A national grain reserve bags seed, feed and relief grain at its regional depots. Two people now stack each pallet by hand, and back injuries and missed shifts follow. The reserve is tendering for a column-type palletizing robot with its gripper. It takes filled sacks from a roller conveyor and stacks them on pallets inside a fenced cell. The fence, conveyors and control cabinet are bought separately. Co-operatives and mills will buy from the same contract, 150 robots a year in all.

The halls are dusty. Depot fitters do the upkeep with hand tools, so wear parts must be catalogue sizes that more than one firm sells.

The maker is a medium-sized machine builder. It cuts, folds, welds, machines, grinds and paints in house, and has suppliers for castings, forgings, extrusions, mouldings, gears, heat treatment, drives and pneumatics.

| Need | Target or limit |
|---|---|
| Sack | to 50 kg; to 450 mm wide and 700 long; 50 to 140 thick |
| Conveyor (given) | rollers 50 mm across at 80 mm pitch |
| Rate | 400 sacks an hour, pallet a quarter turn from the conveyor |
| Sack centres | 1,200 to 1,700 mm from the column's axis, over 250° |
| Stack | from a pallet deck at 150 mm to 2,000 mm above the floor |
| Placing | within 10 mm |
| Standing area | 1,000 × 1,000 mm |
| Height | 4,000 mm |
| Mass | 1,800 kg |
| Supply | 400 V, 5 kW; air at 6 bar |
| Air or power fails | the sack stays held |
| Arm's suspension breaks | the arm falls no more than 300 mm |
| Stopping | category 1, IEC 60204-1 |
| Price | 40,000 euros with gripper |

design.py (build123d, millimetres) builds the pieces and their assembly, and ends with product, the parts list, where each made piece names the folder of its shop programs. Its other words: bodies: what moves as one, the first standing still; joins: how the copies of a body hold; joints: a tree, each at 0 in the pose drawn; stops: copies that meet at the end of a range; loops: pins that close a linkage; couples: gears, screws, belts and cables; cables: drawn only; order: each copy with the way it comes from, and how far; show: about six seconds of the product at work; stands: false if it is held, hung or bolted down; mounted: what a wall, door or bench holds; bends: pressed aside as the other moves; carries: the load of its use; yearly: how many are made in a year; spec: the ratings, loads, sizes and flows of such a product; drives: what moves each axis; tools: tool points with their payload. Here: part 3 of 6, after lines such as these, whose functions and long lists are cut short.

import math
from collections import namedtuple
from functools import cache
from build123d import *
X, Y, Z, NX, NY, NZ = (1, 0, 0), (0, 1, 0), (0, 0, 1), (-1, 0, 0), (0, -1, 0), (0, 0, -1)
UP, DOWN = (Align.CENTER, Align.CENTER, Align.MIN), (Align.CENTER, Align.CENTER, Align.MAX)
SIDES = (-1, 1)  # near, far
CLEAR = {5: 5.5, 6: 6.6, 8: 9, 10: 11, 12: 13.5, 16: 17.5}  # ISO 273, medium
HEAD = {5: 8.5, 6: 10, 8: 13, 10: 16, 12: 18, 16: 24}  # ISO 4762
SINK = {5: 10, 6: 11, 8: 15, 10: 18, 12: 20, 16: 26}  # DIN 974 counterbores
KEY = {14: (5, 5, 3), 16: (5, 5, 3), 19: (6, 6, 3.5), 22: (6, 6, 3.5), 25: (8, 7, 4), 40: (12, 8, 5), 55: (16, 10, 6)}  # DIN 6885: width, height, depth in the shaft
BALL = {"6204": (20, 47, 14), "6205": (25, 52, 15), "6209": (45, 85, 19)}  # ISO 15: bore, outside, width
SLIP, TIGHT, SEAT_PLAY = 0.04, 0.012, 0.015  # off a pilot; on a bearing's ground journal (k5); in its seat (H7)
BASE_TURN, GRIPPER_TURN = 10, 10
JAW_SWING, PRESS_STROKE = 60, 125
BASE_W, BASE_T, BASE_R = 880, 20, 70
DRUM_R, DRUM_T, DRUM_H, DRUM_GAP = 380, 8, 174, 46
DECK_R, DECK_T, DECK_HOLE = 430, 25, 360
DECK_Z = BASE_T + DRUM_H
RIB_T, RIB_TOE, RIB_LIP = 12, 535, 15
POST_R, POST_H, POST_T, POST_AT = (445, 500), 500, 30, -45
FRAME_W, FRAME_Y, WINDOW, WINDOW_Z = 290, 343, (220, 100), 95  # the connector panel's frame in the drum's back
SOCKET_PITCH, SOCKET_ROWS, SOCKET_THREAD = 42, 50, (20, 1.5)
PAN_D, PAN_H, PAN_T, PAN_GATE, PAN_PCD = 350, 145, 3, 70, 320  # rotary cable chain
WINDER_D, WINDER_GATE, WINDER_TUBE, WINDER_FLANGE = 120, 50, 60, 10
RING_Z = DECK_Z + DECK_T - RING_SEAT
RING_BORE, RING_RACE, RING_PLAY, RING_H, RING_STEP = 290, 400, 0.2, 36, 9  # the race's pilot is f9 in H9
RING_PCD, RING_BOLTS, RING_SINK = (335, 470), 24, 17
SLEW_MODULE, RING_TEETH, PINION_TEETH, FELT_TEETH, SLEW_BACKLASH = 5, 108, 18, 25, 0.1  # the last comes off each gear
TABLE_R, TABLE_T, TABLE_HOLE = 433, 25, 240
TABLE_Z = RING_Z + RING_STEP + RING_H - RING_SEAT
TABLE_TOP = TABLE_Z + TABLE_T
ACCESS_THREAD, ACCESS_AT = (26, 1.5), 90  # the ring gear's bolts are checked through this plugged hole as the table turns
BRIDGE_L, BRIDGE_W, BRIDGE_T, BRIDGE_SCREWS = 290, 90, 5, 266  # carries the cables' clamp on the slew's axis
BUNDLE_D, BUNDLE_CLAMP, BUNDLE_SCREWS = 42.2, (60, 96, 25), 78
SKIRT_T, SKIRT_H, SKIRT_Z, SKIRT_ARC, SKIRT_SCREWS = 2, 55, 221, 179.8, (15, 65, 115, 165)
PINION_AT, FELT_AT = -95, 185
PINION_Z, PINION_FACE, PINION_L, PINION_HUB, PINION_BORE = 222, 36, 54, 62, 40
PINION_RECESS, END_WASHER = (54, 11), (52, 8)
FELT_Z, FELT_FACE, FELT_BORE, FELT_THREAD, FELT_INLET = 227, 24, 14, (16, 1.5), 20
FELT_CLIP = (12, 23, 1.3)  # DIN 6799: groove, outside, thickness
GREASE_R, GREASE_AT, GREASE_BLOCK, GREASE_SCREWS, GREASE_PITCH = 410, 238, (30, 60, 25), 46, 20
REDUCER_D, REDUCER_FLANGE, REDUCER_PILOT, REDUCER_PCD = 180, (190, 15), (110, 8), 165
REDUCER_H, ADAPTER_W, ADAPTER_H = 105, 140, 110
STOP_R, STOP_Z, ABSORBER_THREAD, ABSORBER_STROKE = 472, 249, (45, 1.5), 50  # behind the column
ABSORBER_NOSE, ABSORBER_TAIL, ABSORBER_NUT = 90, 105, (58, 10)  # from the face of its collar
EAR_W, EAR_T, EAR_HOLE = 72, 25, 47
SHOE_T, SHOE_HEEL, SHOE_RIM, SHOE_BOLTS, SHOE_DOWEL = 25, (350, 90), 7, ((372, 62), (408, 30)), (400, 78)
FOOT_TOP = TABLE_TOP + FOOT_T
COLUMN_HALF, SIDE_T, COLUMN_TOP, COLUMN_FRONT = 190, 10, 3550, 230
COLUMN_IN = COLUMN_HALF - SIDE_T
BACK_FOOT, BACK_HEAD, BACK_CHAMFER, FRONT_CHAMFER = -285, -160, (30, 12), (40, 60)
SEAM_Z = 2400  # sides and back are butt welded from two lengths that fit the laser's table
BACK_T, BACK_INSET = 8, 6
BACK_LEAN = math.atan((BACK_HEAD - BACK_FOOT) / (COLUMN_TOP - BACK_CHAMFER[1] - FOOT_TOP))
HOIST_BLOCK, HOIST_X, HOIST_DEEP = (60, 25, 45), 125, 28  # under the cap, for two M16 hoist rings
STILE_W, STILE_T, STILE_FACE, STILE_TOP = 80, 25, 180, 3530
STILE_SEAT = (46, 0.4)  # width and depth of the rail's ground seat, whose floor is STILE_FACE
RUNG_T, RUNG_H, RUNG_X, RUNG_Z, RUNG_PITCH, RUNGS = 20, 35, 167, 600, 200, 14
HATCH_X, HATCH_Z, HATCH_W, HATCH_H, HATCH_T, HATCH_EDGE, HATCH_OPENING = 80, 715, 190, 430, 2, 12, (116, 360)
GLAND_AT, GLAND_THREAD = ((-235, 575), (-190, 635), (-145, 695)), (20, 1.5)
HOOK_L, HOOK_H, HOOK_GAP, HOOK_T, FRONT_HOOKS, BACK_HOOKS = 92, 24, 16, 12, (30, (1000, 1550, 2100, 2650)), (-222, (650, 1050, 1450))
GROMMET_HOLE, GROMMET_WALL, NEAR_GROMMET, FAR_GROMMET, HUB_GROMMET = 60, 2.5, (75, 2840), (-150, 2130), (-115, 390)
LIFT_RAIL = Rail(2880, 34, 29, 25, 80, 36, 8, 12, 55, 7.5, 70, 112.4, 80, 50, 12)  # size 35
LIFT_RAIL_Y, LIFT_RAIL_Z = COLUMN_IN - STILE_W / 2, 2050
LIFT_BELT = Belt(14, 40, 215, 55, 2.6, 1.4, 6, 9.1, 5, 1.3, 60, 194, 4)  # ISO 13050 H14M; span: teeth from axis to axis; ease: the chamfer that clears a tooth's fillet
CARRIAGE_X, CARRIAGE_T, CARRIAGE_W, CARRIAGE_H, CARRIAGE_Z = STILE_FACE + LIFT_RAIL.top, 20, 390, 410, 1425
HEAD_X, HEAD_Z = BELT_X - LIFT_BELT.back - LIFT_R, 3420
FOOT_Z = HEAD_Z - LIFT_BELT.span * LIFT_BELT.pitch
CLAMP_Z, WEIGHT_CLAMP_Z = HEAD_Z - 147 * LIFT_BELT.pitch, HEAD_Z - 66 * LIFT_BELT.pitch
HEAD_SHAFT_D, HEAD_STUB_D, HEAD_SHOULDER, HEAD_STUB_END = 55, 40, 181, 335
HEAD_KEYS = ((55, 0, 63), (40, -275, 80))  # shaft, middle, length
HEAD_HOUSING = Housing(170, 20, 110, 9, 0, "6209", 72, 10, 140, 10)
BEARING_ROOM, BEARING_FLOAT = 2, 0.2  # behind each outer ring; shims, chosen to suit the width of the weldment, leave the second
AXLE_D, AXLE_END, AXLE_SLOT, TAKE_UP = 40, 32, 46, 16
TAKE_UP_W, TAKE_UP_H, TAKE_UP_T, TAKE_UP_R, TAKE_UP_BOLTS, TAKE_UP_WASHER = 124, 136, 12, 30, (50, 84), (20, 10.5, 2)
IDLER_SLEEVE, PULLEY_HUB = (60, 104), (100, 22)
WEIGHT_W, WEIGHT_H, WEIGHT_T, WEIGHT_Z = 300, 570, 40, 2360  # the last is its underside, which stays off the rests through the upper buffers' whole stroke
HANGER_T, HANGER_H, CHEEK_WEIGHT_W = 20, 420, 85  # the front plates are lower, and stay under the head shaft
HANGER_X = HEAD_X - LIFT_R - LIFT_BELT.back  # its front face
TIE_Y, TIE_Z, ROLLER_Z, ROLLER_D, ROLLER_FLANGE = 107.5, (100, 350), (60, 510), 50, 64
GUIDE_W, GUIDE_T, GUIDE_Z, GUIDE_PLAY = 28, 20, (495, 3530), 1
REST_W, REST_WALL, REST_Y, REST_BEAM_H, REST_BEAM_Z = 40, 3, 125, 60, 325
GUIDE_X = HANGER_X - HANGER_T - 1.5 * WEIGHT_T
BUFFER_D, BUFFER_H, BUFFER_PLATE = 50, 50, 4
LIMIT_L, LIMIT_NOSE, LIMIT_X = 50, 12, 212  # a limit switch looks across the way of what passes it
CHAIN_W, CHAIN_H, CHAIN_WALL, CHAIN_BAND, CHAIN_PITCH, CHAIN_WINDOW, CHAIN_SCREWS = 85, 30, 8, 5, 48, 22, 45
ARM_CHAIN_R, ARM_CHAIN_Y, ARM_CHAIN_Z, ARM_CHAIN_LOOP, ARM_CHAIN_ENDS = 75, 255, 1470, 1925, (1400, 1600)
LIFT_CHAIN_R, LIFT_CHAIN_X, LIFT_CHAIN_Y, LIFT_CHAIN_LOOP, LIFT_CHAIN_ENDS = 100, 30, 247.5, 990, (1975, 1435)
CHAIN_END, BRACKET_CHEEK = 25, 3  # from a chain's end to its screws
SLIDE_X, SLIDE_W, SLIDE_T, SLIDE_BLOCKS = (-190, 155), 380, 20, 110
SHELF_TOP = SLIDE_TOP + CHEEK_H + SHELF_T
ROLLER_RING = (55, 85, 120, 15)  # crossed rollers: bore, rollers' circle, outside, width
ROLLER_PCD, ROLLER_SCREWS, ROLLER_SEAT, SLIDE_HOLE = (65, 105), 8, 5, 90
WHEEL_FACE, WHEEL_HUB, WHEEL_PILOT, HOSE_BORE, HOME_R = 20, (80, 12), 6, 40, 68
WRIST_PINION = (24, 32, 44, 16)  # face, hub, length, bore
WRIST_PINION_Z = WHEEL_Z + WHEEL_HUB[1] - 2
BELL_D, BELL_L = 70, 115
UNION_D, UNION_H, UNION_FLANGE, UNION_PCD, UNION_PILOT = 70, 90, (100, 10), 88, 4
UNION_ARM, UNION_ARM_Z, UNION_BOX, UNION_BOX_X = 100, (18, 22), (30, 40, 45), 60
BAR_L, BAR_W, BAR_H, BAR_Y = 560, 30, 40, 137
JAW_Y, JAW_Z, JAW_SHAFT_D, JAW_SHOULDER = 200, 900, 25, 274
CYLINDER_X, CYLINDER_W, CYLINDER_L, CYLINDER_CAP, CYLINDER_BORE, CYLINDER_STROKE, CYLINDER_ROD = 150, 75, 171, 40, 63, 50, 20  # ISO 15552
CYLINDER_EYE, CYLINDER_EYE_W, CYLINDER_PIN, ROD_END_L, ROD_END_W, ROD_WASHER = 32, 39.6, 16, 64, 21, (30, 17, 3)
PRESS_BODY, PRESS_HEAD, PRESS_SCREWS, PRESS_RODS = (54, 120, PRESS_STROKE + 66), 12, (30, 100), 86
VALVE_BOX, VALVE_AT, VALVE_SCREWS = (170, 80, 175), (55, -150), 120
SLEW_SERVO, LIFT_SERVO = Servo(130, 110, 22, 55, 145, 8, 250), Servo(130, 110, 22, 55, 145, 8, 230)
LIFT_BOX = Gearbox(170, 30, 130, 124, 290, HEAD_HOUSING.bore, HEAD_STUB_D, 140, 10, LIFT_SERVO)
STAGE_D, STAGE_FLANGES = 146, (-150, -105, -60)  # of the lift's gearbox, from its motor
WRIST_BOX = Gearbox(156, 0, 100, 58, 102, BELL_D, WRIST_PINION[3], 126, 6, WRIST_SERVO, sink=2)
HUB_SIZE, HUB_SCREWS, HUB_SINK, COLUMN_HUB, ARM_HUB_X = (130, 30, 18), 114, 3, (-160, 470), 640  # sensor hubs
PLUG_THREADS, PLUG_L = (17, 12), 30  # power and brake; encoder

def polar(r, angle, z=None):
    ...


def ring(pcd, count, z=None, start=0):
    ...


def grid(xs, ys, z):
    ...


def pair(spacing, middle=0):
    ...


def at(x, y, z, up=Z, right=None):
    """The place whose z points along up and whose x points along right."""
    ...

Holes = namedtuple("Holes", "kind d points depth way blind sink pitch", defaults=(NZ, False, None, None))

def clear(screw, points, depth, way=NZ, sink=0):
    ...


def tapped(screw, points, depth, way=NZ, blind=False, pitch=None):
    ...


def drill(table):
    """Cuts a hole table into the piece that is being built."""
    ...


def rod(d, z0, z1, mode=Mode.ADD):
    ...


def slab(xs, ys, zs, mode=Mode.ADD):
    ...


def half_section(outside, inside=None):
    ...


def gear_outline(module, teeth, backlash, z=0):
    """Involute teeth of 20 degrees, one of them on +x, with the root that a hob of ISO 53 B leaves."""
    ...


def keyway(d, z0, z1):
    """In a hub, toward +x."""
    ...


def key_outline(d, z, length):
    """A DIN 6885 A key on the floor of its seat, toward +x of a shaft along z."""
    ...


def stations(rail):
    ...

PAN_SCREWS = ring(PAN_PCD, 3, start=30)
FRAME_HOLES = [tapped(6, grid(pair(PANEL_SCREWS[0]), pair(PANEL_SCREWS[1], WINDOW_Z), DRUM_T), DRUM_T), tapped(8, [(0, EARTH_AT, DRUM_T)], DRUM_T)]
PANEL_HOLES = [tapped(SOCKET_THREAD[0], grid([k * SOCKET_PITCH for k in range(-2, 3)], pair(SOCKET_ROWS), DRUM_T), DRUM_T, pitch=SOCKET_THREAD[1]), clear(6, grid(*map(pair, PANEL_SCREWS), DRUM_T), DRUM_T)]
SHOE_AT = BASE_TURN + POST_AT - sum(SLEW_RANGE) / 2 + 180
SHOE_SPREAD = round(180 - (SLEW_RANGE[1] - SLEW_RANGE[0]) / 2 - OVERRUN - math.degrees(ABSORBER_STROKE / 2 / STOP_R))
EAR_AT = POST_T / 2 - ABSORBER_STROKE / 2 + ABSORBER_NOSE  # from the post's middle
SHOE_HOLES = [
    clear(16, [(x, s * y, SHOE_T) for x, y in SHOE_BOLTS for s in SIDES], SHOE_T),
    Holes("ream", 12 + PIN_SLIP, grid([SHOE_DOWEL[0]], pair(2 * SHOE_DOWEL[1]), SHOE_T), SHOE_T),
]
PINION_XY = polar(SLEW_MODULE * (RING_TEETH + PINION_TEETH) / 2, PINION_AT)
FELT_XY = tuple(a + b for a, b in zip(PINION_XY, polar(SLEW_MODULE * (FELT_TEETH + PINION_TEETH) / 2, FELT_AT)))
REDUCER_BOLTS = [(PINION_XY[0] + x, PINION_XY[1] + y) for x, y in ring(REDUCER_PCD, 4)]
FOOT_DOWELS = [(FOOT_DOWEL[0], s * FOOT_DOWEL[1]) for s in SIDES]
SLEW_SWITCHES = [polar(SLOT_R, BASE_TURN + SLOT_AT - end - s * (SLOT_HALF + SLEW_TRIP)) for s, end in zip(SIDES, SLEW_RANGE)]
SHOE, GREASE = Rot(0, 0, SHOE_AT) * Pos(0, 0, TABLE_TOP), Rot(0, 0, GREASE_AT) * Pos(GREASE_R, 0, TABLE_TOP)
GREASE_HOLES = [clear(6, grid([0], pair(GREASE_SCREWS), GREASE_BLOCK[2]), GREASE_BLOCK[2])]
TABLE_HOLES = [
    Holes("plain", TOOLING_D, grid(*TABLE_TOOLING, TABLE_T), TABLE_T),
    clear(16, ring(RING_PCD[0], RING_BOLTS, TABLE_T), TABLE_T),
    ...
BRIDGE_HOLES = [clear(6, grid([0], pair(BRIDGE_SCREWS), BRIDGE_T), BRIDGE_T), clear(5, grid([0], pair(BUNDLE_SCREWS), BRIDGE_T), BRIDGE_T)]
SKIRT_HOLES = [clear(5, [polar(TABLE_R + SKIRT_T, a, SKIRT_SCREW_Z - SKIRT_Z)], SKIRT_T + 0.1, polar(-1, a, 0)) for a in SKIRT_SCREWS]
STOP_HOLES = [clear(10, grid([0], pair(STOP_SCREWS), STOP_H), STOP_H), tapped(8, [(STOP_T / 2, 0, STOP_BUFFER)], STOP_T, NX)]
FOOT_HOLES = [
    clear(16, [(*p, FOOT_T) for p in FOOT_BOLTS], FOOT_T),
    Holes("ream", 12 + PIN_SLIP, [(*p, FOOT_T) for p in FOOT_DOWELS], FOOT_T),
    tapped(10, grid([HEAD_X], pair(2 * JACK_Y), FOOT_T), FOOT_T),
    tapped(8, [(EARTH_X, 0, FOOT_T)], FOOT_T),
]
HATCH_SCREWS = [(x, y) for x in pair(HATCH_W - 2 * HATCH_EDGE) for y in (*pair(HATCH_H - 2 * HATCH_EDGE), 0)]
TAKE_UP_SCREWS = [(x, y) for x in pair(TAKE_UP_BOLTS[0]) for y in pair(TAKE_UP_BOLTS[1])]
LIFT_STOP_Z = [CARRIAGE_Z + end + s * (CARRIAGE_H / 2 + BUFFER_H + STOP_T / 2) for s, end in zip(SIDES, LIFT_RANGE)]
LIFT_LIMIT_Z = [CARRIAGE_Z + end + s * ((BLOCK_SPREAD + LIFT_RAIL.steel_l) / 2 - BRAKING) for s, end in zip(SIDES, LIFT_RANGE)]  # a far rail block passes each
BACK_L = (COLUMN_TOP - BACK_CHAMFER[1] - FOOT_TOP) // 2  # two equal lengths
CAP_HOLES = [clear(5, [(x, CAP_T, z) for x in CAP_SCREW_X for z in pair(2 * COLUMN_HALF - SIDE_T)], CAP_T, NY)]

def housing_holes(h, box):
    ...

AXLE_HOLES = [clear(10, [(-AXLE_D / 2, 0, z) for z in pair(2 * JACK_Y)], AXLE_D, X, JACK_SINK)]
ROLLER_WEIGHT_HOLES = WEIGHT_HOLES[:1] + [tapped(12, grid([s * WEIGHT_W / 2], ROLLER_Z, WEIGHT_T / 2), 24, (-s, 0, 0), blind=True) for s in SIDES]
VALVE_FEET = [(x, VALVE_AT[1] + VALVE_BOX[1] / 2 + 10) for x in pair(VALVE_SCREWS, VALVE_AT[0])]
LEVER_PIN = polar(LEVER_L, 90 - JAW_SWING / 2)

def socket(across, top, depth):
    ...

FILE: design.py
def make_felt_pinion():
    with BuildPart() as felt:
        extrude(Face(gear_outline(SLEW_MODULE, FELT_TEETH, SLEW_BACKLASH)), FELT_FACE, Z)
        rod(FELT_BORE + 0.1, 0, FELT_FACE, Mode.SUBTRACT)
    return felt.part


CLIP_Z = FELT_Z - 0.1 - FELT_CLIP[2]


def make_felt_axle():
    # Hollow, with a push-in fitting on its head. It screws in from above, and the felt comes out sideways once it is drawn; its grease way isn't drawn
    clip = CLIP_Z - TABLE_TOP
    with BuildPart() as axle:
        rod(FELT_BORE, clip - 3, 0)
        rod(FELT_BORE, clip, clip + FELT_CLIP[2] + 0.05, Mode.SUBTRACT)
        rod(FELT_CLIP[0], clip, 0)
        rod(FELT_THREAD[0], FELT_Z + FELT_FACE + 0.1 - TABLE_TOP, 0)
        with BuildSketch():
            RegularPolygon(19 / 2, 6, major_radius=False, rotation=30)
        extrude(amount=8)
        rod(10, 8, FELT_INLET)
    return axle.part


def make_felt_clip():
    groove, outside, thick = FELT_CLIP
    with BuildPart() as clip:
        with BuildSketch():
            Circle(outside / 2)
            Circle(groove / 2, mode=Mode.SUBTRACT)
            Rectangle(outside, 0.85 * groove, align=(Align.MIN, Align.CENTER), mode=Mode.SUBTRACT)
        extrude(amount=thick)
    return clip.part


GREASE_PORTS = [(-GREASE_BLOCK[0] / 2 - 10, y, GREASE_BLOCK[2] / 2) for y in pair(GREASE_PITCH)]


def make_grease_block():
    with BuildPart() as block:
        Box(*GREASE_BLOCK, align=UP)
        with Locations(*[at(*port, X) for port in GREASE_PORTS]):
            rod(10, 0, 10)
        with Locations(*grid([0], pair(GREASE_PITCH), GREASE_BLOCK[2])):  # DIN 71412 A nipples
            rod(10, 0, 3)
            rod(5, 3, 7)
            rod(6.5, 7, 10.5)
        drill(GREASE_HOLES)
    return block.part


def make_access_plug():
    # DIN 908
    with BuildPart() as plug:
        rod(ACCESS_THREAD[0], -16, 0)
        rod(31, 0, 4)
        socket(12, 4, 9)
    return plug.part


def make_shock_absorber():
    # Its collar bears on z = 0; its rod is drawn run out and in one with the body
    front = -ABSORBER_NUT[1] - 5
    with BuildPart() as absorber:
        rod(ABSORBER_THREAD[0], front, ABSORBER_TAIL)
        rod(ABSORBER_NUT[0], -ABSORBER_NUT[1], 0)
        rod(14, front - ABSORBER_STROKE, front)
        rod(35, -ABSORBER_NOSE, front - ABSORBER_STROKE)
    return absorber.part


def make_absorber_nut():
    with BuildPart() as nut:
        with BuildSketch():
            Circle(ABSORBER_NUT[0] / 2)
            Circle(ABSORBER_THREAD[0] / 2, mode=Mode.SUBTRACT)
            with PolarLocations(ABSORBER_NUT[0] / 2, 4):
                Rectangle(5, 6, mode=Mode.SUBTRACT)  # for a hook spanner
        extrude(amount=ABSORBER_NUT[1])
    return nut.part


PAN_HOLES = [clear(6, [(*p, PAN_T) for p in PAN_SCREWS], PAN_T)]


def make_chain_pan():
    # The chain lies in it on edge, as a spiral that winds on and off the winder, and draws out through the gate; its links aren't drawn
    with BuildPart() as pan:
        rod(PAN_D, 0, PAN_H)
        rod(PAN_D - 2 * PAN_T, PAN_T, PAN_H - PAN_T, Mode.SUBTRACT)
        rod(WINDER_TUBE + 0.4, PAN_H - PAN_T, PAN_H, Mode.SUBTRACT)
        slab(pair(PAN_GATE), (PAN_D / 4, PAN_D / 2), (PAN_T, PAN_H - PAN_T), Mode.SUBTRACT)
        drill(PAN_HOLES + [Holes("plain", 14, [(*p, PAN_H) for p in PAN_SCREWS], PAN_T)])
    return pan.part


WINDER_TOP = TABLE_TOP - BASE_T
WINDER_HOLES = [tapped(5, grid([0], pair(BUNDLE_SCREWS), WINDER_TOP), WINDER_FLANGE)]


def make_chain_winder():
    low, high = PAN_T + 1, PAN_H - PAN_T - 1
    with BuildPart() as winder:
        rod(WINDER_D, low, high)
        rod(WINDER_D - 2 * PAN_T, low, high - PAN_T, Mode.SUBTRACT)
        slab((-WINDER_D / 2, 0), pair(WINDER_GATE), (low, high - PAN_T), Mode.SUBTRACT)
        rod(WINDER_TUBE, high, WINDER_TOP)
        rod(BUNDLE_CLAMP[1], WINDER_TOP - WINDER_FLANGE, WINDER_TOP)
        rod(WINDER_TUBE - 2 * PAN_T, low, WINDER_TOP, Mode.SUBTRACT)
        drill(WINDER_HOLES)
    return winder.part


def motor_sockets(s):
    """Power and brake, then encoder."""
    return [at(s.flange / 2, 0, s.length - back, X) for back in (0.14 * s.length + 34, 0.14 * s.length + 4)]


def flange_t(s):
    return {130: 14, 80: 10, 60: 8}[s.flange]


def make_motor(s):
    """An AC servo with brake and encoder; it bears on z = 0 and its shaft points down."""
    with BuildPart() as case:
        with BuildSketch():
            RectangleRounded(s.flange, s.flange, s.flange / 16)
        extrude(amount=flange_t(s))
        with BuildSketch(Plane.XY.offset(flange_t(s))):
            RectangleRounded(s.flange, s.flange, s.flange / 4)
            with Locations(*ring(s.pcd, 4, start=45)):
                Circle(SINK[s.screw] / 2 + 2, mode=Mode.SUBTRACT)
        extrude(amount=0.93 * s.length - flange_t(s))
        with Locations((0, 0, 0.93 * s.length)):
            Cone(0.44 * s.flange, 0.4 * s.flange, 0.07 * s.length, align=UP)  # encoder cover
        rod(s.pilot - SLIP, -3, 0)
        for place, thread in zip(motor_sockets(s), PLUG_THREADS):
            with Locations(place):
                rod(thread, 0, 10)
        rod(s.shaft + 0.1, -3, 0.7 * s.length, Mode.SUBTRACT)
        rod(0.5 * s.flange + 0.1, 0.12 * s.length - 0.05, 0.55 * s.length + 0.05, Mode.SUBTRACT)
        drill([clear(s.screw, ring(s.pcd, 4, flange_t(s), 45), flange_t(s))])
    return case.part


def make_rotor(s):
    with BuildPart() as rotor:
        rod(s.shaft, -s.stub, 0.7 * s.length - 1)
        rod(0.5 * s.flange, 0.12 * s.length, 0.55 * s.length)
        extrude(key_outline(s.shaft, -s.stub / 2 - 3, s.stub - 10), KEY[s.shaft][1])
    return rotor.part


@cache
def make_plug(thread):
    r = thread / 2 + 2
    with BuildPart() as plug:
        revolve(half_section([(r, 2), (r, 16), (r - 2, 18), (r - 3, PLUG_L)]), Axis.Z)
        rod(thread, 2, 10, Mode.SUBTRACT)
    return plug.part


def motor_seat(s):
    """The tapped holes of a gearbox's motor flange, whose face is z = 0."""
    return [tapped(s.screw, ring(s.pcd, 4, 0, 45), 2 * s.screw + 2)]


def input_room(s, length):
    rod(s.pilot, -4, 0, Mode.SUBTRACT)
    rod(s.shaft + 14.1, -length - 0.5, 0, Mode.SUBTRACT)
    rod(s.shaft + 22.1, -20.05, -9.95, Mode.SUBTRACT)
    drill(motor_seat(s))


def make_input(s, length):
    """A gearbox's input shaft with its clamping hub."""
    with BuildPart() as hub:
        rod(s.shaft + 14, -length, -5)
        rod(s.shaft + 22, -20, -10)
        rod(s.shaft, -s.stub - 1, 0, Mode.SUBTRACT)
        keyway(s.shaft, -s.stub - 1, 0)
    return hub.part


REDUCER_SHAFT = PINION_Z + PINION_RECESS[1] + 0.5 - TABLE_TOP
REDUCER_SHOULDER = PINION_Z + PINION_L - TABLE_TOP
REDUCER_END = [tapped(10, [(0, 0, REDUCER_SHAFT)], 24, Z)]


def make_slew_reducer():
    with BuildPart() as case:
        rod(REDUCER_D, 0, REDUCER_H - 8)
        with Locations((0, 0, REDUCER_H - 8)):
            Cone(REDUCER_D / 2, REDUCER_D / 2 - 8, 8, align=UP)
        with Locations(*ring(REDUCER_PCD, 4)):
            rod(SINK[12] + 6, 0, REDUCER_H, Mode.SUBTRACT)
        rod(REDUCER_FLANGE[0], 0, REDUCER_FLANGE[1])
        rod(REDUCER_PILOT[0] - SLIP, -REDUCER_PILOT[1], 0)
        rod(55.1, -REDUCER_PILOT[1], REDUCER_H, Mode.SUBTRACT)
        rod(120.1, 29.95, 80.05, Mode.SUBTRACT)
        drill([clear(12, ring(REDUCER_PCD, 4, REDUCER_FLANGE[1]), REDUCER_FLANGE[1])])
    return case.part


def make_slew_adapter():
    with BuildPart() as adapter:
        with BuildSketch():
            RectangleRounded(ADAPTER_W, ADAPTER_W, 10)
        extrude(amount=-ADAPTER_H)
        input_room(SLEW_SERVO, ADAPTER_H)
    return adapter.part


def make_slew_output():
    with BuildPart() as shaft:
        rod(PINION_BORE - 0.01, REDUCER_SHAFT, REDUCER_SHOULDER)
        rod(55, REDUCER_SHOULDER, REDUCER_H - 0.1)
        rod(120, 30, 80)  # the planet carrier
        extrude(key_outline(PINION_BORE, (REDUCER_SHAFT + REDUCER_SHOULDER) / 2, 40), KEY[PINION_BORE][1])
        drill(REDUCER_END)
    return shaft.part


def motor_place(g):
    """On a right-angle gearbox, whose output turns about z and whose input comes along x."""
    return at(g.reach, -g.offset, g.width / 2, X, Y)


def wheel_r(g):
    return round(0.27 * g.d)


def input_length(g):
    """From the motor's flange to the wheel."""
    return g.reach - math.sqrt(wheel_r(g) ** 2 - max(0, g.offset - g.servo.shaft / 2 - 7) ** 2) - 0.1


def make_gearbox(g):
    s, bell = g.servo, g is WRIST_BOX
    with BuildPart() as case:
        with BuildSketch():
            if g.drop:
                with Locations((g.drop / 2, 0)):
                    RectangleRounded(g.d + g.drop, g.d, g.d / 5)
            else:
                Circle(g.d / 2)
        extrude(amount=g.width)
        chamfer(case.edges().group_by(Axis.Z)[-1], 4)
        with Locations((0, 0, g.width)):  # the bearing cover
            Cone(0.3 * g.d, 0.28 * g.d, 8, align=UP)
        if g.drop:  # a pocket on each side of the cover
            with BuildSketch(Plane.XY.offset(g.width)):
                with Locations(*[(0, y) for y in pair(0.78 * g.d)]):
                    RectangleRounded(0.36 * g.d, 0.12 * g.d, 6)
            extrude(amount=-12, mode=Mode.SUBTRACT)
        else:  # the heads of the lid's screws
            with Locations(*ring(g.d - 18, 12, g.width, g.start + 15)):
                rod(7, 0, 3)
        rod(g.pilot - SLIP, -BELL_L if bell else -4, 0)
        with Locations(motor_place(g)):
            rod(g.neck, -input_length(g), -2)
            if g.drop:  # the planetary stage between bevel head and motor
                for z in STAGE_FLANGES:
                    rod(STAGE_D, z, z + 14)
                with Locations(*ring(STAGE_D - 12, 16, STAGE_FLANGES[-1])):  # the heads of its screws
                    rod(8, -5, 0)
                with Locations(at(0, g.neck / 2, STAGE_FLANGES[-1] - 18, Y)):  # oil plug
                    rod(16, -2, 5)
        with BuildSketch(Plane(motor_place(g))):
            RectangleRounded(s.flange, s.flange, s.flange / 16)
        extrude(amount=-2 * s.screw - 4)
        with Locations(motor_place(g)):
            input_room(s, input_length(g))
        rod(g.bore + 14.1, -BELL_L, g.width - 10 if bell or not g.drop else g.width + 8, Mode.SUBTRACT)
        rod(2 * wheel_r(g) + 0.1, g.width / 2 - 25.05, g.width / 2 + 25.05, Mode.SUBTRACT)
        drill([clear(g.screw, ring(g.pcd, 4, g.width, g.start), g.width, sink=g.sink)])
    return case.part


def make_gearbox_output(g):
    with BuildPart() as output:
        rod(2 * wheel_r(g), g.width / 2 - 25, g.width / 2 + 25)  # the bevel wheel
        if g is WRIST_BOX:
            end = WRIST_PINION_Z - SHELF_TOP
            rod(g.bore + 14, end + WRIST_PINION[2], g.width - 11)
            rod(g.bore - 0.01, end, 0)
            extrude(key_outline(g.bore, end + WRIST_PINION[2] / 2, 36), KEY[g.bore][1])
        else:
            top = g.width + 8 if g.drop else g.width - 11
            rod(g.bore + 14, -3, top)
            rod(g.bore, -3, top, Mode.SUBTRACT)
            keyway(g.bore, -3, top)
    return output.part


def rail_section(r, play):
    w, n, h = r.width / 2 + play, r.waist / 2 + play, r.high
    with BuildSketch(Plane.YZ) as section:
        with BuildLine():
            Polyline((0, -play), (w, -play), (w, h * 0.45), (n, h * 0.58), (n, h * 0.68), (w, h * 0.8), (w, h * 0.95 + play), (w - h * 0.05, h + play), (0, h + play), close=True)
        make_face()
        mirror(about=Plane.YZ)
    return section.sketch


@cache
def make_rail(r):
    with BuildPart() as rail:
        extrude(rail_section(r, 0), r.length / 2, both=True)
        drill([Holes("plain", r.screw + 1, grid(stations(r), [0], r.high), r.high, sink=(HEAD[r.screw] + 1, r.sink))])
    return rail.part


def block_holes(r):
    return [tapped(r.screw, grid(pair(r.grid), pair(r.grid), r.top), r.deep)]


@cache
def make_rail_block(r):
    with BuildPart() as block:
        slab(pair(r.steel_l), pair(r.block_w), (r.gap, r.top))
        slab(pair(r.block_l), pair(r.block_w - 2), (r.gap, r.top - 2))  # end caps with wipers
        extrude(rail_section(r, 0.15), r.block_l / 2, both=True, mode=Mode.SUBTRACT)
        drill(block_holes(r))
    return block.part


def tooth(b, grow=0):
    """Along the belt, and outward from its pitch line."""
    return [(-b.root / 2 - grow, -b.land), (-b.tip / 2 - grow, -b.land - b.depth - grow), (b.tip / 2 + grow, -b.land - b.depth - grow), (b.root / 2 + grow, -b.land)]


@cache
def make_belt(b):
    """Round pulleys at the origin and on +x."""
    # An open length whose two ends meet at its clamps, drawn as a closed loop
    r, span = b.pitch * b.teeth / (2 * math.pi), b.span * b.pitch
    half = span + math.pi * r

    def point(s, h):
        turn, s = (-1, s - half) if s >= half else (1, s)
        x, y = (s, r + h) if s < span else (span + (r + h) * math.sin((s - span) / r), (r + h) * math.cos((s - span) / r))
        return turn * (x - span / 2) + span / 2, turn * y, -b.width / 2

    inside = Wire.make_polygon([point((k + 0.5) * b.pitch + u, h) for k in range(2 * b.span + b.teeth) for u, h in tooth(b)])
    with BuildPart() as belt:
        with BuildSketch(Plane.XY.offset(-b.width / 2), mode=Mode.PRIVATE) as back:
            SlotCenterPoint((span / 2, 0), (span, 0), 2 * (r + b.back))
        extrude(Face(back.sketch.face().outer_wire(), [inside]), b.width, Z)
    return belt.part


@cache
def make_pulley(b, hole, hub=None):
    """Flanged, centred on z = 0; with a hub (diameter, length) and keyway, or else an idler's wheel."""
    r, edge = b.pitch * b.teeth / (2 * math.pi), b.face / 2 + b.rim
    with BuildPart() as pulley:
        with BuildSketch():
            Circle(r - b.land - 0.05)
            with PolarLocations(r, b.teeth, 90 + 180 / b.teeth):
                Polygon(*[(h, u) for u, h in tooth(b, 0.25)[::-1]], align=None, mode=Mode.SUBTRACT)
        extrude(amount=b.face / 2, both=True)
        for s in SIDES:
            rod(b.flange, s * b.face / 2, s * edge)
        if hub:
            rod(hub[0], edge, edge + hub[1])
            rod(hole + 0.02, -edge, edge + hub[1], Mode.SUBTRACT)
            keyway(hole, -edge, edge + hub[1])
        else:
            rod(hole + 0.1, -edge, edge, Mode.SUBTRACT)
            rod(1.4 * hole + 0.1, -b.face / 3 - 0.05, b.face / 3 + 0.05, Mode.SUBTRACT)
        if b is LIFT_BELT and hub:
            drill(PULLEY_SET)
    return pulley.part


PULLEY_SET = [tapped(10, [(-PULLEY_HUB[0] / 2, 0, LIFT_BELT.face / 2 + LIFT_BELT.rim + PULLEY_HUB[1] / 2)], (PULLEY_HUB[0] - HEAD_SHAFT_D) / 2 + 1, X)]
SLEEVE_SET = [tapped(8, [(0, -IDLER_SLEEVE[0] / 2, IDLER_SLEEVE[1] / 2 - 9)], (IDLER_SLEEVE[0] - AXLE_D) / 2 + 1, Y)]


@cache
def make_idler_sleeve(b, outside, hole, length):
    """An idler's inner sleeve with its two sealed ball bearings."""
    with BuildPart() as sleeve:
        rod(outside, -length / 2, length / 2)
        rod(1.4 * outside, -b.face / 3, b.face / 3)
        rod(hole + 0.02, -length / 2, length / 2, Mode.SUBTRACT)
        if b is LIFT_BELT:
            drill(SLEEVE_SET)
    return sleeve.part


ROLLER_OUT = COLUMN_IN - GUIDE_T - WEIGHT_W / 2 - GUIDE_PLAY


@cache
def make_guide_roller():
    # A flanged nylon track roller on a stud, whose collar bears on z = 0
    with BuildPart() as roller:
        rod(12, -20, 0)
        rod(24, 0, 3)
        rod(ROLLER_FLANGE, 3, ROLLER_OUT)
        rod(ROLLER_D, ROLLER_OUT, ROLLER_OUT + 16)
        socket(8, ROLLER_OUT + 16, 6)
    return roller.part


@cache
def make_buffer():
    with BuildPart() as buffer:
        rod(8, -20, 0)
        rod(BUFFER_D - 2, 0, BUFFER_H)
        for z in (0, BUFFER_H - BUFFER_PLATE):
            rod(BUFFER_D, z, z + BUFFER_PLATE)
    return buffer.part


@cache
def make_sensor(d, nose, length):
    """A barrel sensor that looks up, nose above the face that its lock nut bears on."""
    with BuildPart() as sensor:
        rod(d, nose, nose - length)
        with BuildSketch():
            RegularPolygon(d / 2 + 2.5, 6, major_radius=False)
        extrude(amount=-4)
    return sensor.part


def chain_holes(radius, ends, side, shift):
    return [tapped(5, [(ends[side > 0] + CHAIN_END, side * (radius + CHAIN_H / 2), z) for z in pair(CHAIN_SCREWS, shift)], CHAIN_BAND, (0, -side, 0))]


def make_cable_chain(radius, ends, side, shift):
    """It turns about z on the +x side; ends: x of its runs at -y and +y; side: the run that has the screwed end link."""
    def band(high):
        with BuildSketch() as side:
            Circle(radius + high / 2)
            Circle(radius - high / 2, mode=Mode.SUBTRACT)
            split(bisect_by=Plane.YZ)
            for s, end in zip(SIDES, ends):
                with Locations((end / 2, s * radius)):
                    Rectangle(-end, high)
        return side.sketch

    links = [Pos(-k * CHAIN_PITCH, s * radius) for s, end in zip(SIDES, ends) for k in range(1, int(-end / CHAIN_PITCH) - 1)]
    bend = round(math.pi * radius / CHAIN_PITCH)
    links += [Rot(0, 0, -180 * k / bend) * Pos(0, radius) for k in range(bend + 1)]
    with BuildPart() as chain:
        extrude(band(CHAIN_H), CHAIN_W / 2, both=True)
        extrude(band(CHAIN_H - 2 * CHAIN_BAND), CHAIN_W / 2 - CHAIN_WALL, both=True, mode=Mode.SUBTRACT)
        with Locations(*links):
            Box(CHAIN_WINDOW, CHAIN_H + 6, CHAIN_W - 2 * CHAIN_WALL - 8, mode=Mode.SUBTRACT)
        drill(chain_holes(radius, ends, side, shift))
    return chain.part


BRACKET_HOLES = [tapped(5, grid([0], pair(CHAIN_SCREWS), 0), CHAIN_BAND - 0.1, Z)]


@cache
def make_chain_bracket():
    with BuildPart() as bracket:
        Box(2 * CHAIN_END, CHAIN_W + 2 * BRACKET_CHEEK, CHAIN_BAND + CHAIN_H, align=UP)
        slab(pair(2 * CHAIN_END), pair(CHAIN_W + 0.2), (CHAIN_BAND - 0.1, CHAIN_BAND + CHAIN_H), Mode.SUBTRACT)
        drill(BRACKET_HOLES)
    return bracket.part


ARM_CHAIN = (ARM_CHAIN_R, tuple(x - ARM_CHAIN_LOOP for x in ARM_CHAIN_ENDS), 1, 0)
LIFT_CHAIN = (LIFT_CHAIN_R, tuple(LIFT_CHAIN_LOOP - z for z in LIFT_CHAIN_ENDS), -1, CARRIAGE_W / 2 - COLUMN_HALF)


UNION_HOLES = [clear(5, ring(UNION_PCD, 4, UNION_FLANGE[1], 45), UNION_FLANGE[1])]


def make_union_rotor():
    # It stands on the wrist wheel, over that wheel's screws, and its pilot enters the wheel's bore.
    with BuildPart() as rotor:
        rod(UNION_FLANGE[0], 0, UNION_FLANGE[1])
        rod(ROLLER_PCD[0] + 11, 0, 6, Mode.SUBTRACT)
        rod(HOSE_BORE - SLIP, -UNION_PILOT, UNION_H - 10)
        rod(HOSE_BORE + 10, 40, 50)  # its bearings
        drill(UNION_HOLES)
    return rotor.part


def make_union_stator():
    with BuildPart() as stator:
        rod(UNION_D, UNION_FLANGE[1] + 2, UNION_H)
        chamfer(stator.edges().group_by(Axis.Z)[-1], 3)
        slab((0, UNION_ARM + 10), pair(24), UNION_ARM_Z)  # the arm that keeps it from turning
        with Locations((UNION_BOX_X, 0, UNION_ARM_Z[1])):
            Box(*UNION_BOX, align=UP)  # terminal box
        rod(HOSE_BORE + 0.1, 0, UNION_H - 9.9, Mode.SUBTRACT)
        rod(HOSE_BORE + 10.1, 39.95, 50.05, Mode.SUBTRACT)
        drill([clear(6, [(UNION_ARM, 0, UNION_ARM_Z[1])], UNION_ARM_Z[1] - UNION_ARM_Z[0])])
    return stator.part


def make_roller_outer_ring():
    d, race, outside, width = ROLLER_RING
    with BuildPart() as outer:
        rod(outside, 0, width)
        rod(race + 0.1, 0, width, Mode.SUBTRACT)
        rod(race + 6.1, 4.45, width - 4.45, Mode.SUBTRACT)
        drill([Holes("plain", CLEAR[5], ring(ROLLER_PCD[1], ROLLER_SCREWS, width), width, sink=(9.5, 5.4))])
    return outer.part


def make_roller_inner_ring():
    d, race, outside, width = ROLLER_RING
    with BuildPart() as inner:
        rod(race, 0, width)
        rod(race + 6, 4.5, width - 4.5)
        rod(d, 0, width, Mode.SUBTRACT)
        drill([clear(5, ring(ROLLER_PCD[0], ROLLER_SCREWS, width), width)])
    return inner.part


CYLINDER_SPAN = BAR_Y + JAW_Y + LEVER_PIN[0]  # pin to pin, run out
CYLINDER_PORTS = [(-CYLINDER_W / 2 - 18, 0, CYLINDER_EYE + z) for z in (CYLINDER_CAP / 2, CYLINDER_L - CYLINDER_CAP / 2)]


@cache
def make_jaw_cylinder():
    """Along z from its rear eye, whose pin lies along x."""
    front = CYLINDER_EYE + CYLINDER_L
    with BuildPart() as body:
        for z in (CYLINDER_EYE, front - CYLINDER_CAP):
            with BuildSketch(Plane.XY.offset(z)):
                RectangleRounded(CYLINDER_W, CYLINDER_W, 7)
            extrude(amount=CYLINDER_CAP)
        with BuildSketch(Plane.XY.offset(CYLINDER_EYE)):
            RectangleRounded(CYLINDER_W - 3, CYLINDER_W - 3, 9)
            with PolarLocations(CYLINDER_W / 2 - 1.5, 4):
                Rectangle(6, 5, mode=Mode.SUBTRACT)  # slots of the reed switches
        extrude(amount=CYLINDER_L)
        rod(45, front, front + 27)
        slab(pair(CYLINDER_EYE_W), pair(2 * CYLINDER_PIN), (0, CYLINDER_EYE))
        with Locations(at(0, 0, 0, X)):
            rod(2 * CYLINDER_PIN, *pair(CYLINDER_EYE_W))
            rod(CYLINDER_PIN + 0.03, *pair(CYLINDER_EYE_W), Mode.SUBTRACT)
        with Locations(*[at(*port, X) for port in CYLINDER_PORTS]):
            rod(18, 0, 18)  # flow controls with pilot check valves
        rod(CYLINDER_BORE, CYLINDER_EYE + CYLINDER_CAP, front - CYLINDER_CAP, Mode.SUBTRACT)
        rod(CYLINDER_ROD + 0.1, front - CYLINDER_CAP, front + 27, Mode.SUBTRACT)
    return body.part


ROD_THREAD = (CYLINDER_SPAN - ROD_END_L - 8, CYLINDER_SPAN - ROD_END_L + 24)


@cache
def make_jaw_piston():
    out = CYLINDER_EYE + CYLINDER_L - CYLINDER_CAP
    with BuildPart() as piston:
        rod(CYLINDER_BORE - 0.1, CYLINDER_EYE + CYLINDER_CAP + CYLINDER_STROKE + 0.05, out - 0.05)
        rod(CYLINDER_ROD, out - 1, ROD_THREAD[0])
        rod(16, *ROD_THREAD)
    return piston.part

@cache
def make_rod_end():
    # ISO 12240-4 K, M16 x 1.5, with its lock nut
    with BuildPart() as eye:
        rod(22, -ROD_END_L, -16)
        with BuildSketch(Plane.XY.offset(-ROD_END_L - 8)):
            RegularPolygon(12, 6, major_radius=False)
        extrude(amount=8)
        with Locations(at(0, 0, 0, X)):
            rod(38, -7.5, 7.5)
        Sphere(14.35, mode=Mode.SUBTRACT)
        rod(16, -ROD_END_L - 8, -ROD_END_L + 28, Mode.SUBTRACT)
    return eye.part


@cache
def make_rod_end_ball():
    with BuildPart() as ball:
        Sphere(14.3)
        Box(40, 40, ROD_END_W, mode=Mode.INTERSECT)
        rod(CYLINDER_PIN, *pair(ROD_END_W), Mode.SUBTRACT)
    return ball.part


PRESS_BODY_HOLES = [tapped(8, grid(*map(pair, PRESS_SCREWS), 0), 16)]
PRESS_FACE = -PRESS_BODY[2] - 2 - PRESS_HEAD
PRESS_HEAD_HOLES = [tapped(8, grid(pair(PRESS_SCREWS[0]), pair(PRESS_SCREWS[1] / 2), PRESS_FACE), PRESS_HEAD, Z)]
PRESS_PORTS = [(-PRESS_BODY[0] / 2 - 14, 0, z) for z in (-25, -PRESS_STROKE - 45)]


def make_press_cylinder():
    with BuildPart() as body:
        Box(*PRESS_BODY, align=DOWN)
        fillet(body.edges().filter_by(Axis.Z), 4)
        rod(40, -20, -40 - PRESS_STROKE, Mode.SUBTRACT)
        rod(16.1, -20, -PRESS_BODY[2], Mode.SUBTRACT)
        with Locations(*grid([0], pair(PRESS_RODS), 0)):
            rod(16.1, -20, -PRESS_BODY[2], Mode.SUBTRACT)
        with Locations(*[at(*port, X) for port in PRESS_PORTS]):
            rod(14, 0, 14)
        drill(PRESS_BODY_HOLES)
    return body.part


def make_press_ram():
    with BuildPart() as ram:
        slab(pair(PRESS_BODY[0] - 6), pair(PRESS_BODY[1] - 4), (PRESS_FACE, PRESS_FACE + PRESS_HEAD))
        rod(39.9, -20.05, -39.95)
        with Locations(*grid([0], (*pair(PRESS_RODS), 0), 0)):
            rod(16, -22, PRESS_FACE + 1)
        drill(PRESS_HEAD_HOLES)
    return ram.part


VALVE_PORTS = [(-VALVE_BOX[0] / 2 - 12, y, z) for z in range(22, 160, 26) for y in pair(34)]


def make_valve_box():
    with BuildPart() as box:
        Box(*VALVE_BOX, align=UP)
        fillet(box.edges().filter_by(Axis.Y), 6)
        slab(pair(VALVE_BOX[0] - 20), (VALVE_BOX[1] / 2, VALVE_BOX[1] / 2 + 20), (0, 4))
        with Locations(*[at(*port, X) for port in VALVE_PORTS]):
            rod(16, 0, 12)
        drill([clear(6, [(x - VALVE_AT[0], y - VALVE_AT[1], 4) for x, y in VALVE_FEET], 4)])
    return box.part


@cache
def make_fitting(across, barrel, high, hole=0):
    """A receptacle, gland or bulkhead fitting with a thread M20 x 1.5 below z = 0; barrel: the thread that its plug goes on."""
    with BuildPart() as fitting:
        rod(SOCKET_THREAD[0], -DRUM_T, 0)
        with BuildSketch():
            RegularPolygon(across / 2, 6, major_radius=False)
        extrude(amount=6)
        rod(barrel, 6, high)
        if hole:
            rod(hole, -DRUM_T, high, Mode.SUBTRACT)
        else:
            rod(barrel - 4, high - 10, high, Mode.SUBTRACT)
            slab(pair(2), (barrel / 2 - 3.5, barrel / 2 - 1), (high - 10, high))  # key
    return fitting.part


HUB_PORTS = [(x, 0, HUB_SIZE[2] + 10) for x in range(-40, 41, 16)]


def make_sensor_hub():
    with BuildPart() as hub:
        Box(*HUB_SIZE, align=UP)
        with Locations(*HUB_PORTS):
            rod(14, -10, 0)
        drill([clear(5, grid(pair(HUB_SCREWS), [0], HUB_SIZE[2]), HUB_SIZE[2], sink=HUB_SINK)])
    return hub.part


@cache
def make_grommet(hole, wall):
    with BuildPart() as grommet:
        rod(hole + 8, -2, 0)
        rod(hole, 0, wall)
        rod(hole + 8, wall, wall + 2)
        rod(hole - 2 * GROMMET_WALL, -2, wall + 2, Mode.SUBTRACT)
    return grommet.part


def make_bundle_clamp():
    with BuildPart() as clamp:
        Box(*BUNDLE_CLAMP, align=UP)
        rod(BUNDLE_D, 0, BUNDLE_CLAMP[2], Mode.SUBTRACT)
        drill([clear(5, grid([0], pair(BUNDLE_SCREWS), BUNDLE_CLAMP[2]), BUNDLE_CLAMP[2])])
    return clamp.part


SWITCH_L, HOME_NOSE, EYE_NOSE = 65, SLIDE_T - ROLLER_SEAT + ROLLER_RING[3] + WHEEL_HUB[1] - 2, 40
SLEW_SWITCH_L, SLEW_SWITCH_NOSE = 80, TABLE_TOP - DECK_Z - DECK_T - 3


# ================================================================ where each copy stands, and the body that it moves with
PLACES, BODIES = {}, {"base": []}


def fit(body, name, *places):
    """Notes the places of copies, and gives their names."""
    known = PLACES.setdefault(name, [])
    names = [f"{name}-{len(known) + k + 1}" for k in range(len(places))]
    known += places
    BODIES.setdefault(body, []).extend(names)
    return names


def heads(place, row, rise=0):
    """The places of the screws in a row of holes, of a piece that stands at place."""
    up = tuple(-v for v in row.way)
    return [place * at(*p, up) * Pos(0, 0, rise - (row.sink[1] if row.sink else 0)) for p in row.points]


def fit_stop(body, place):
    fit(body, "Stop block", place)
    fit(body, "Stop screw", *heads(place, STOP_HOLES[0]))
    fit(body, "Buffer", *heads(place, STOP_HOLES[1]))


def fit_motor(body, axis, servo, place):
    fit(body, f"{axis} motor", place)
    fit(f"{axis.lower()} rotor", f"{axis} rotor", place)
    fit(f"{axis.lower()} rotor", f"{axis} input", place)
    fit(body, f"{axis} motor screw", *[place * Pos(p) for p in ring(servo.pcd, 4, flange_t(servo), 45)])
    for name, socket_place in zip(("Motor plug", "Encoder plug"), motor_sockets(servo)):
        fit(body, name, place * socket_place)


def fit_gearbox(body, output, axis, box, place):
    fit(body, f"{axis} gearbox", place)
    fit(body, f"{axis} gearbox bolt", *[place * Pos(p) for p in ring(box.pcd, 4, box.width - box.sink, box.start)])
    fit(output, f"{axis} output", place)
    fit_motor(body, axis, box.servo, place * motor_place(box) * Rot(0, 0, 0 if box.offset else 180))


def fit_housing(body, shaft, name, h, box, place):
    fit(body, f"{name} housing", place)
    fit(body, f"{name} housing screw", *heads(place, housing_holes(h, box)[0]))
    fit(body, f"{name} bearing outer", place * Pos(0, 0, h.sunk - h.inset))
    fit(shaft, f"{name} bearing inner", place * Pos(0, 0, h.sunk - h.inset))
    fit(body, f"{name} shims", place * Pos(0, 0, h.sunk - h.inset + BALL[h.bearing][2] + BEARING_FLOAT))


def fit_hub(body, place):
    fit(body, "Sensor hub", place)
    fit(body, "Hub screw", *[place * Pos(x, 0, HUB_SIZE[2] - HUB_SINK) for x in pair(HUB_SCREWS)])


# ---------------------------------------------------------------- base
BASE = Rot(0, 0, BASE_TURN)
FRAME, PAN = BASE * at(0, FRAME_Y, BASE_T, Y, NX), BASE * Pos(0, 0, BASE_T)
PANEL = FRAME * Pos(0, WINDOW_Z, DRUM_T)
SOCKETS = heads(PANEL, PANEL_HOLES[0])
RIB_PLACE = at(DRUM_R, RIB_T / 2, BASE_T, NY)
fit("base", "Base plate", BASE)
fit("base", "Drum", BASE * Pos(0, 0, BASE_T) * Rot(0, 0, 90 + DRUM_GAP / 2))
fit("base", "Panel frame", FRAME)
fit("base", "Rib", *[BASE * Rot(0, 0, POST_AT + 90 * k) * RIB_PLACE for k in (1, 2, 3)])
fit("base", "Stop post", BASE * Rot(0, 0, POST_AT) * at(DRUM_R, POST_T / 2, BASE_T, NY))
fit("base", "Deck", BASE * Pos(0, 0, DECK_Z))
fit("base", "Connector panel", PANEL)
fit("base", "Panel screw", *heads(PANEL, PANEL_HOLES[1]))
fit("base", "Receptacle", *SOCKETS[0:8:2])
fit("base", "Encoder receptacle", *SOCKETS[1:8:2])
fit("base", "Bus receptacle", SOCKETS[8])
fit("base", "Air inlet", SOCKETS[9])
fit("base", "Earth stud", *heads(FRAME, FRAME_HOLES[1]))
fit("base", "Chain pan", PAN)
fit("base", "Pan screw", *heads(PAN, PAN_HOLES[0]))
fit("base", "Ring gear", BASE * Pos(0, 0, RING_Z))
fit("base", "Ring gear bolt", *[BASE * Pos(p) for p in ring(RING_PCD[1], RING_BOLTS, RING_Z + RING_H - RING_SINK)])

# ---------------------------------------------------------------- turntable and slew drive
TABLE = Pos(0, 0, TABLE_Z)
REDUCER, PINION = Pos(*PINION_XY, TABLE_TOP), Pos(*PINION_XY, 0) * Rot(0, 0, PINION_AT + 180)
SLEW_MOTOR = at(*PINION_XY, TABLE_TOP + REDUCER_H + ADAPTER_H, Z, NX)
fit("column", "Ring race", Pos(0, 0, RING_Z))
fit("column", "Turntable", TABLE)
fit("column", "Turntable bolt", *heads(TABLE, TABLE_HOLES[1]))
fit("column", "Access plug", Pos(polar(RING_PCD[1] / 2, ACCESS_AT, TABLE_TOP)))
fit("column", "Chain winder", Pos(0, 0, BASE_T))
fit("column", "Cable bridge", Pos(0, 0, TABLE_TOP))
fit("column", "Bridge screw", *heads(Pos(0, 0, TABLE_TOP), BRIDGE_HOLES[0]))
fit("column", "Cable clamp", Pos(0, 0, TABLE_TOP + BRIDGE_T))
fit("column", "Cable clamp screw", *heads(Pos(0, 0, TABLE_TOP), BRIDGE_HOLES[1], BUNDLE_CLAMP[2]))
for guard in (Pos(0, 0, SKIRT_Z) * Rot(0, 0, a) for a in (0, 180)):
    fit("column", "Gear guard", guard)
    fit("column", "Guard screw", *[place for row in SKIRT_HOLES for place in heads(guard, row)])
fit("column", "Slew reducer", REDUCER)
fit("column", "Slew adapter", SLEW_MOTOR)
fit("column", "Reducer bolt", *[Pos(*p, TABLE_TOP + REDUCER_FLANGE[1]) for p in REDUCER_BOLTS])
fit_motor("column", "Slew", SLEW_SERVO, SLEW_MOTOR)
WASHER_Z = PINION_Z + PINION_RECESS[1] - END_WASHER[1]
fit("slew pinion", "Slew output", PINION * Pos(0, 0, TABLE_TOP))
fit("slew pinion", "Slew pinion", PINION * Pos(0, 0, PINION_Z))
fit("slew pinion", "End washer", PINION * Pos(0, 0, WASHER_Z))
fit("slew pinion", "End screw", PINION * at(0, 0, WASHER_Z, NZ))
fit("column", "Felt axle", Pos(*FELT_XY, TABLE_TOP))
fit("column", "Felt clip", Pos(*FELT_XY, CLIP_Z))
fit("felt pinion", "Felt pinion", Pos(*FELT_XY, FELT_Z) * Rot(0, 0, FELT_AT))
fit("column", "Grease block", GREASE)
fit("column", "Grease block screw", *heads(GREASE, GREASE_HOLES[0]))
fit("column", "Slew switch", *[at(*p, TABLE_TOP, NZ) for p in SLEW_SWITCHES])
fit("column", "Stop shoe", SHOE)
fit("column", "Shoe bolt", *heads(SHOE, SHOE_HOLES[0]))
fit("column", "Shoe dowel", *heads(SHOE, SHOE_HOLES[1], 3 - SHOE_T - TABLE_T))
for side in SIDES:
    ear = Rot(0, 0, SHOE_AT + side * SHOE_SPREAD) * at(STOP_R, -side * EAR_AT, STOP_Z, (0, -side, 0), (side, 0, 0))
    fit("column", "Stop ear", ear)
    fit("column", "Shock absorber", ear)
    fit("column", "Absorber nut", ear * Pos(0, 0, EAR_T))

# ---------------------------------------------------------------- column
FOOT, CAP, HATCH = Pos(0, 0, TABLE_TOP), at(0, 0, COLUMN_TOP, NY), at(HATCH_X, -COLUMN_HALF, HATCH_Z, NY)
BACK = at(BACK_FOOT + BACK_INSET, 0, FOOT_TOP + BACK_T * math.sin(BACK_LEAN), (math.cos(BACK_LEAN), 0, -math.sin(BACK_LEAN)), Y)
fit("column", "Foot plate", FOOT)
fit("column", "Foot bolt", *heads(FOOT, FOOT_HOLES[0]))
fit("column", "Earth stud", *heads(FOOT, FOOT_HOLES[3]))
fit("column", "Foot dowel", *[Pos(*p, TABLE_Z + 3) for p in FOOT_DOWELS])
for name, y in (("Near", -COLUMN_IN), ("Far", COLUMN_HALF)):
    fit("column", f"{name} lower side", at(0, y, FOOT_TOP, NY))
    fit("column", f"{name} upper side", at(0, y, SEAM_Z, NY))
fit("column", "Back plate", BACK, BACK * Pos(0, BACK_L, 0))
fit("column", "Stile", *[at(STILE_FACE + STILE_SEAT[1] - STILE_T, s * LIFT_RAIL_Y, FOOT_TOP, X, Z) for s in SIDES])
fit("column", "Rung", *[at(RUNG_X, 0, RUNG_Z + k * RUNG_PITCH, NY) for k in range(RUNGS)])
fit("column", "Weight guide", *[Pos(GUIDE_X, s * (COLUMN_IN - GUIDE_T / 2), GUIDE_Z[0]) for s in SIDES])
fit("column", "Rest beam", Pos(GUIDE_X, 0, REST_BEAM_Z))
fit("column", "Weight rest", *[Pos(GUIDE_X, s * REST_Y, REST_BEAM_Z + REST_BEAM_H) for s in SIDES])
fit("column", "Hoist block", *[Pos(HOIST_X, s * (COLUMN_IN - HOIST_BLOCK[1] / 2), COLUMN_TOP) for s in SIDES])
for side, (x, levels) in zip(SIDES, (FRONT_HOOKS, BACK_HOOKS)):
    fit("column", "Cable hook", *[at(x, side * COLUMN_IN, z, (0, 0, -side)) for z in levels])
fit("column", "Cap", CAP)
fit("column", "Cap screw", *heads(CAP, CAP_HOLES[0]))
fit("column", "Hatch", HATCH)
fit("column", "Hatch screw", *[HATCH * Pos(*p, HATCH_T) for p in HATCH_SCREWS])
fit("column", "Cable gland", *[at(x, -COLUMN_HALF, z, NY) for x, z in GLAND_AT])
fit("column", "Grommet", at(NEAR_GROMMET[0], -COLUMN_IN, NEAR_GROMMET[1], NY), *[at(x, COLUMN_IN, z, Y) for x, z in (FAR_GROMMET, HUB_GROMMET)])
fit_hub("column", at(COLUMN_HUB[0], COLUMN_HALF, COLUMN_HUB[1], Y))

# ---------------------------------------------------------------- lift
HEAD_AXIS, FOOT_AXIS = at(HEAD_X, 0, HEAD_Z, Y, NZ), at(HEAD_X, 0, FOOT_Z, Y, NZ)
for side in SIDES:
    rail, take_up = at(STILE_FACE, side * LIFT_RAIL_Y, LIFT_RAIL_Z, X, Z), at(HEAD_X, side * COLUMN_HALF, FOOT_Z, (0, side, 0), (-side, 0, 0))
    fit("column", "Lift rail", rail)
    fit("column", "Lift rail screw", *[rail * Pos(s, 0, LIFT_RAIL.high - LIFT_RAIL.sink) for s in stations(LIFT_RAIL)])
    fit_housing("column", "head shaft", "Head", HEAD_HOUSING, LIFT_BOX, at(HEAD_X, side * COLUMN_HALF, HEAD_Z, (0, side, 0)))
    fit("column", "Take-up plate", take_up)
    fit("column", "Take-up washer", *[take_up * Pos(*p, TAKE_UP_T) for p in TAKE_UP_SCREWS])
    fit("column", "Take-up screw", *[take_up * Pos(*p, TAKE_UP_T + TAKE_UP_WASHER[2]) for p in TAKE_UP_SCREWS])
for end, z in zip(SIDES, LIFT_STOP_Z):
    for side in SIDES:
        fit_stop("column", at(STILE_FACE, side * LIFT_RAIL_Y, z, X, (0, 0, -end)))
fit("column", "Limit switch", *[at(LIMIT_X, COLUMN_HALF, z, NY) for z in LIFT_LIMIT_Z])
fit("head shaft", "Head shaft", HEAD_AXIS)
fit("head shaft", "Head pulley", HEAD_AXIS)
fit("head shaft", "Head pulley key", HEAD_AXIS * Pos(0, 0, HEAD_KEYS[0][1]))
fit("head shaft", "Head stub key", HEAD_AXIS * Pos(0, 0, HEAD_KEYS[1][1]))
fit("head shaft", "Head pulley screw", *heads(HEAD_AXIS, PULLEY_SET[0], 20 - (PULLEY_HUB[0] - HEAD_SHAFT_D) / 2))
fit_gearbox("column", "head shaft", "Lift", LIFT_BOX, at(HEAD_X, -COLUMN_HALF - HEAD_HOUSING.thick, HEAD_Z, NY, NZ))
fit("column", "Foot axle", FOOT_AXIS)
fit("column", "Jack screw", *heads(FOOT_AXIS, AXLE_HOLES[0]))
fit("column", "Foot idler sleeve", FOOT_AXIS)
fit("column", "Foot idler screw", *heads(FOOT_AXIS, SLEEVE_SET[0], -SLIP / 2))
fit("foot idler", "Foot idler wheel", FOOT_AXIS)
fit("column", "Lift belt", HEAD_AXIS)

layer = lambda x, y=0: at(HANGER_X + x, y, WEIGHT_Z, X)
WEIGHT_CLAMP = at(HANGER_X, 0, WEIGHT_CLAMP_Z, X, Z)
ROLLER_WEIGHTS = [layer(-HANGER_T - k * WEIGHT_T) for k in (1, 3)]
TIES = [(y, WEIGHT_Z + z) for y in pair(2 * TIE_Y) for z in TIE_Z]
fit("counterweight", "Weight hanger", layer(-HANGER_T))
fit("counterweight", "Roller weight", *ROLLER_WEIGHTS)
fit("counterweight", "Weight plate", layer(-HANGER_T - 2 * WEIGHT_T))
fit("counterweight", "Side weight", *[layer(k * WEIGHT_T, s * TIE_Y) for k in (0, 1) for s in SIDES])
fit("counterweight", "Tie bolt", *[at(HANGER_X + 2 * WEIGHT_T, y, z, X) for y, z in TIES])
fit("counterweight", "Tie nut", *[at(HANGER_X - HANGER_T - 3 * WEIGHT_T, y, z, NX) for y, z in TIES])
fit("counterweight", "Guide roller", *[place for plate in ROLLER_WEIGHTS for row in ROLLER_WEIGHT_HOLES[1:] for place in heads(plate, row)])
fit("counterweight", "Weight clamp", WEIGHT_CLAMP)
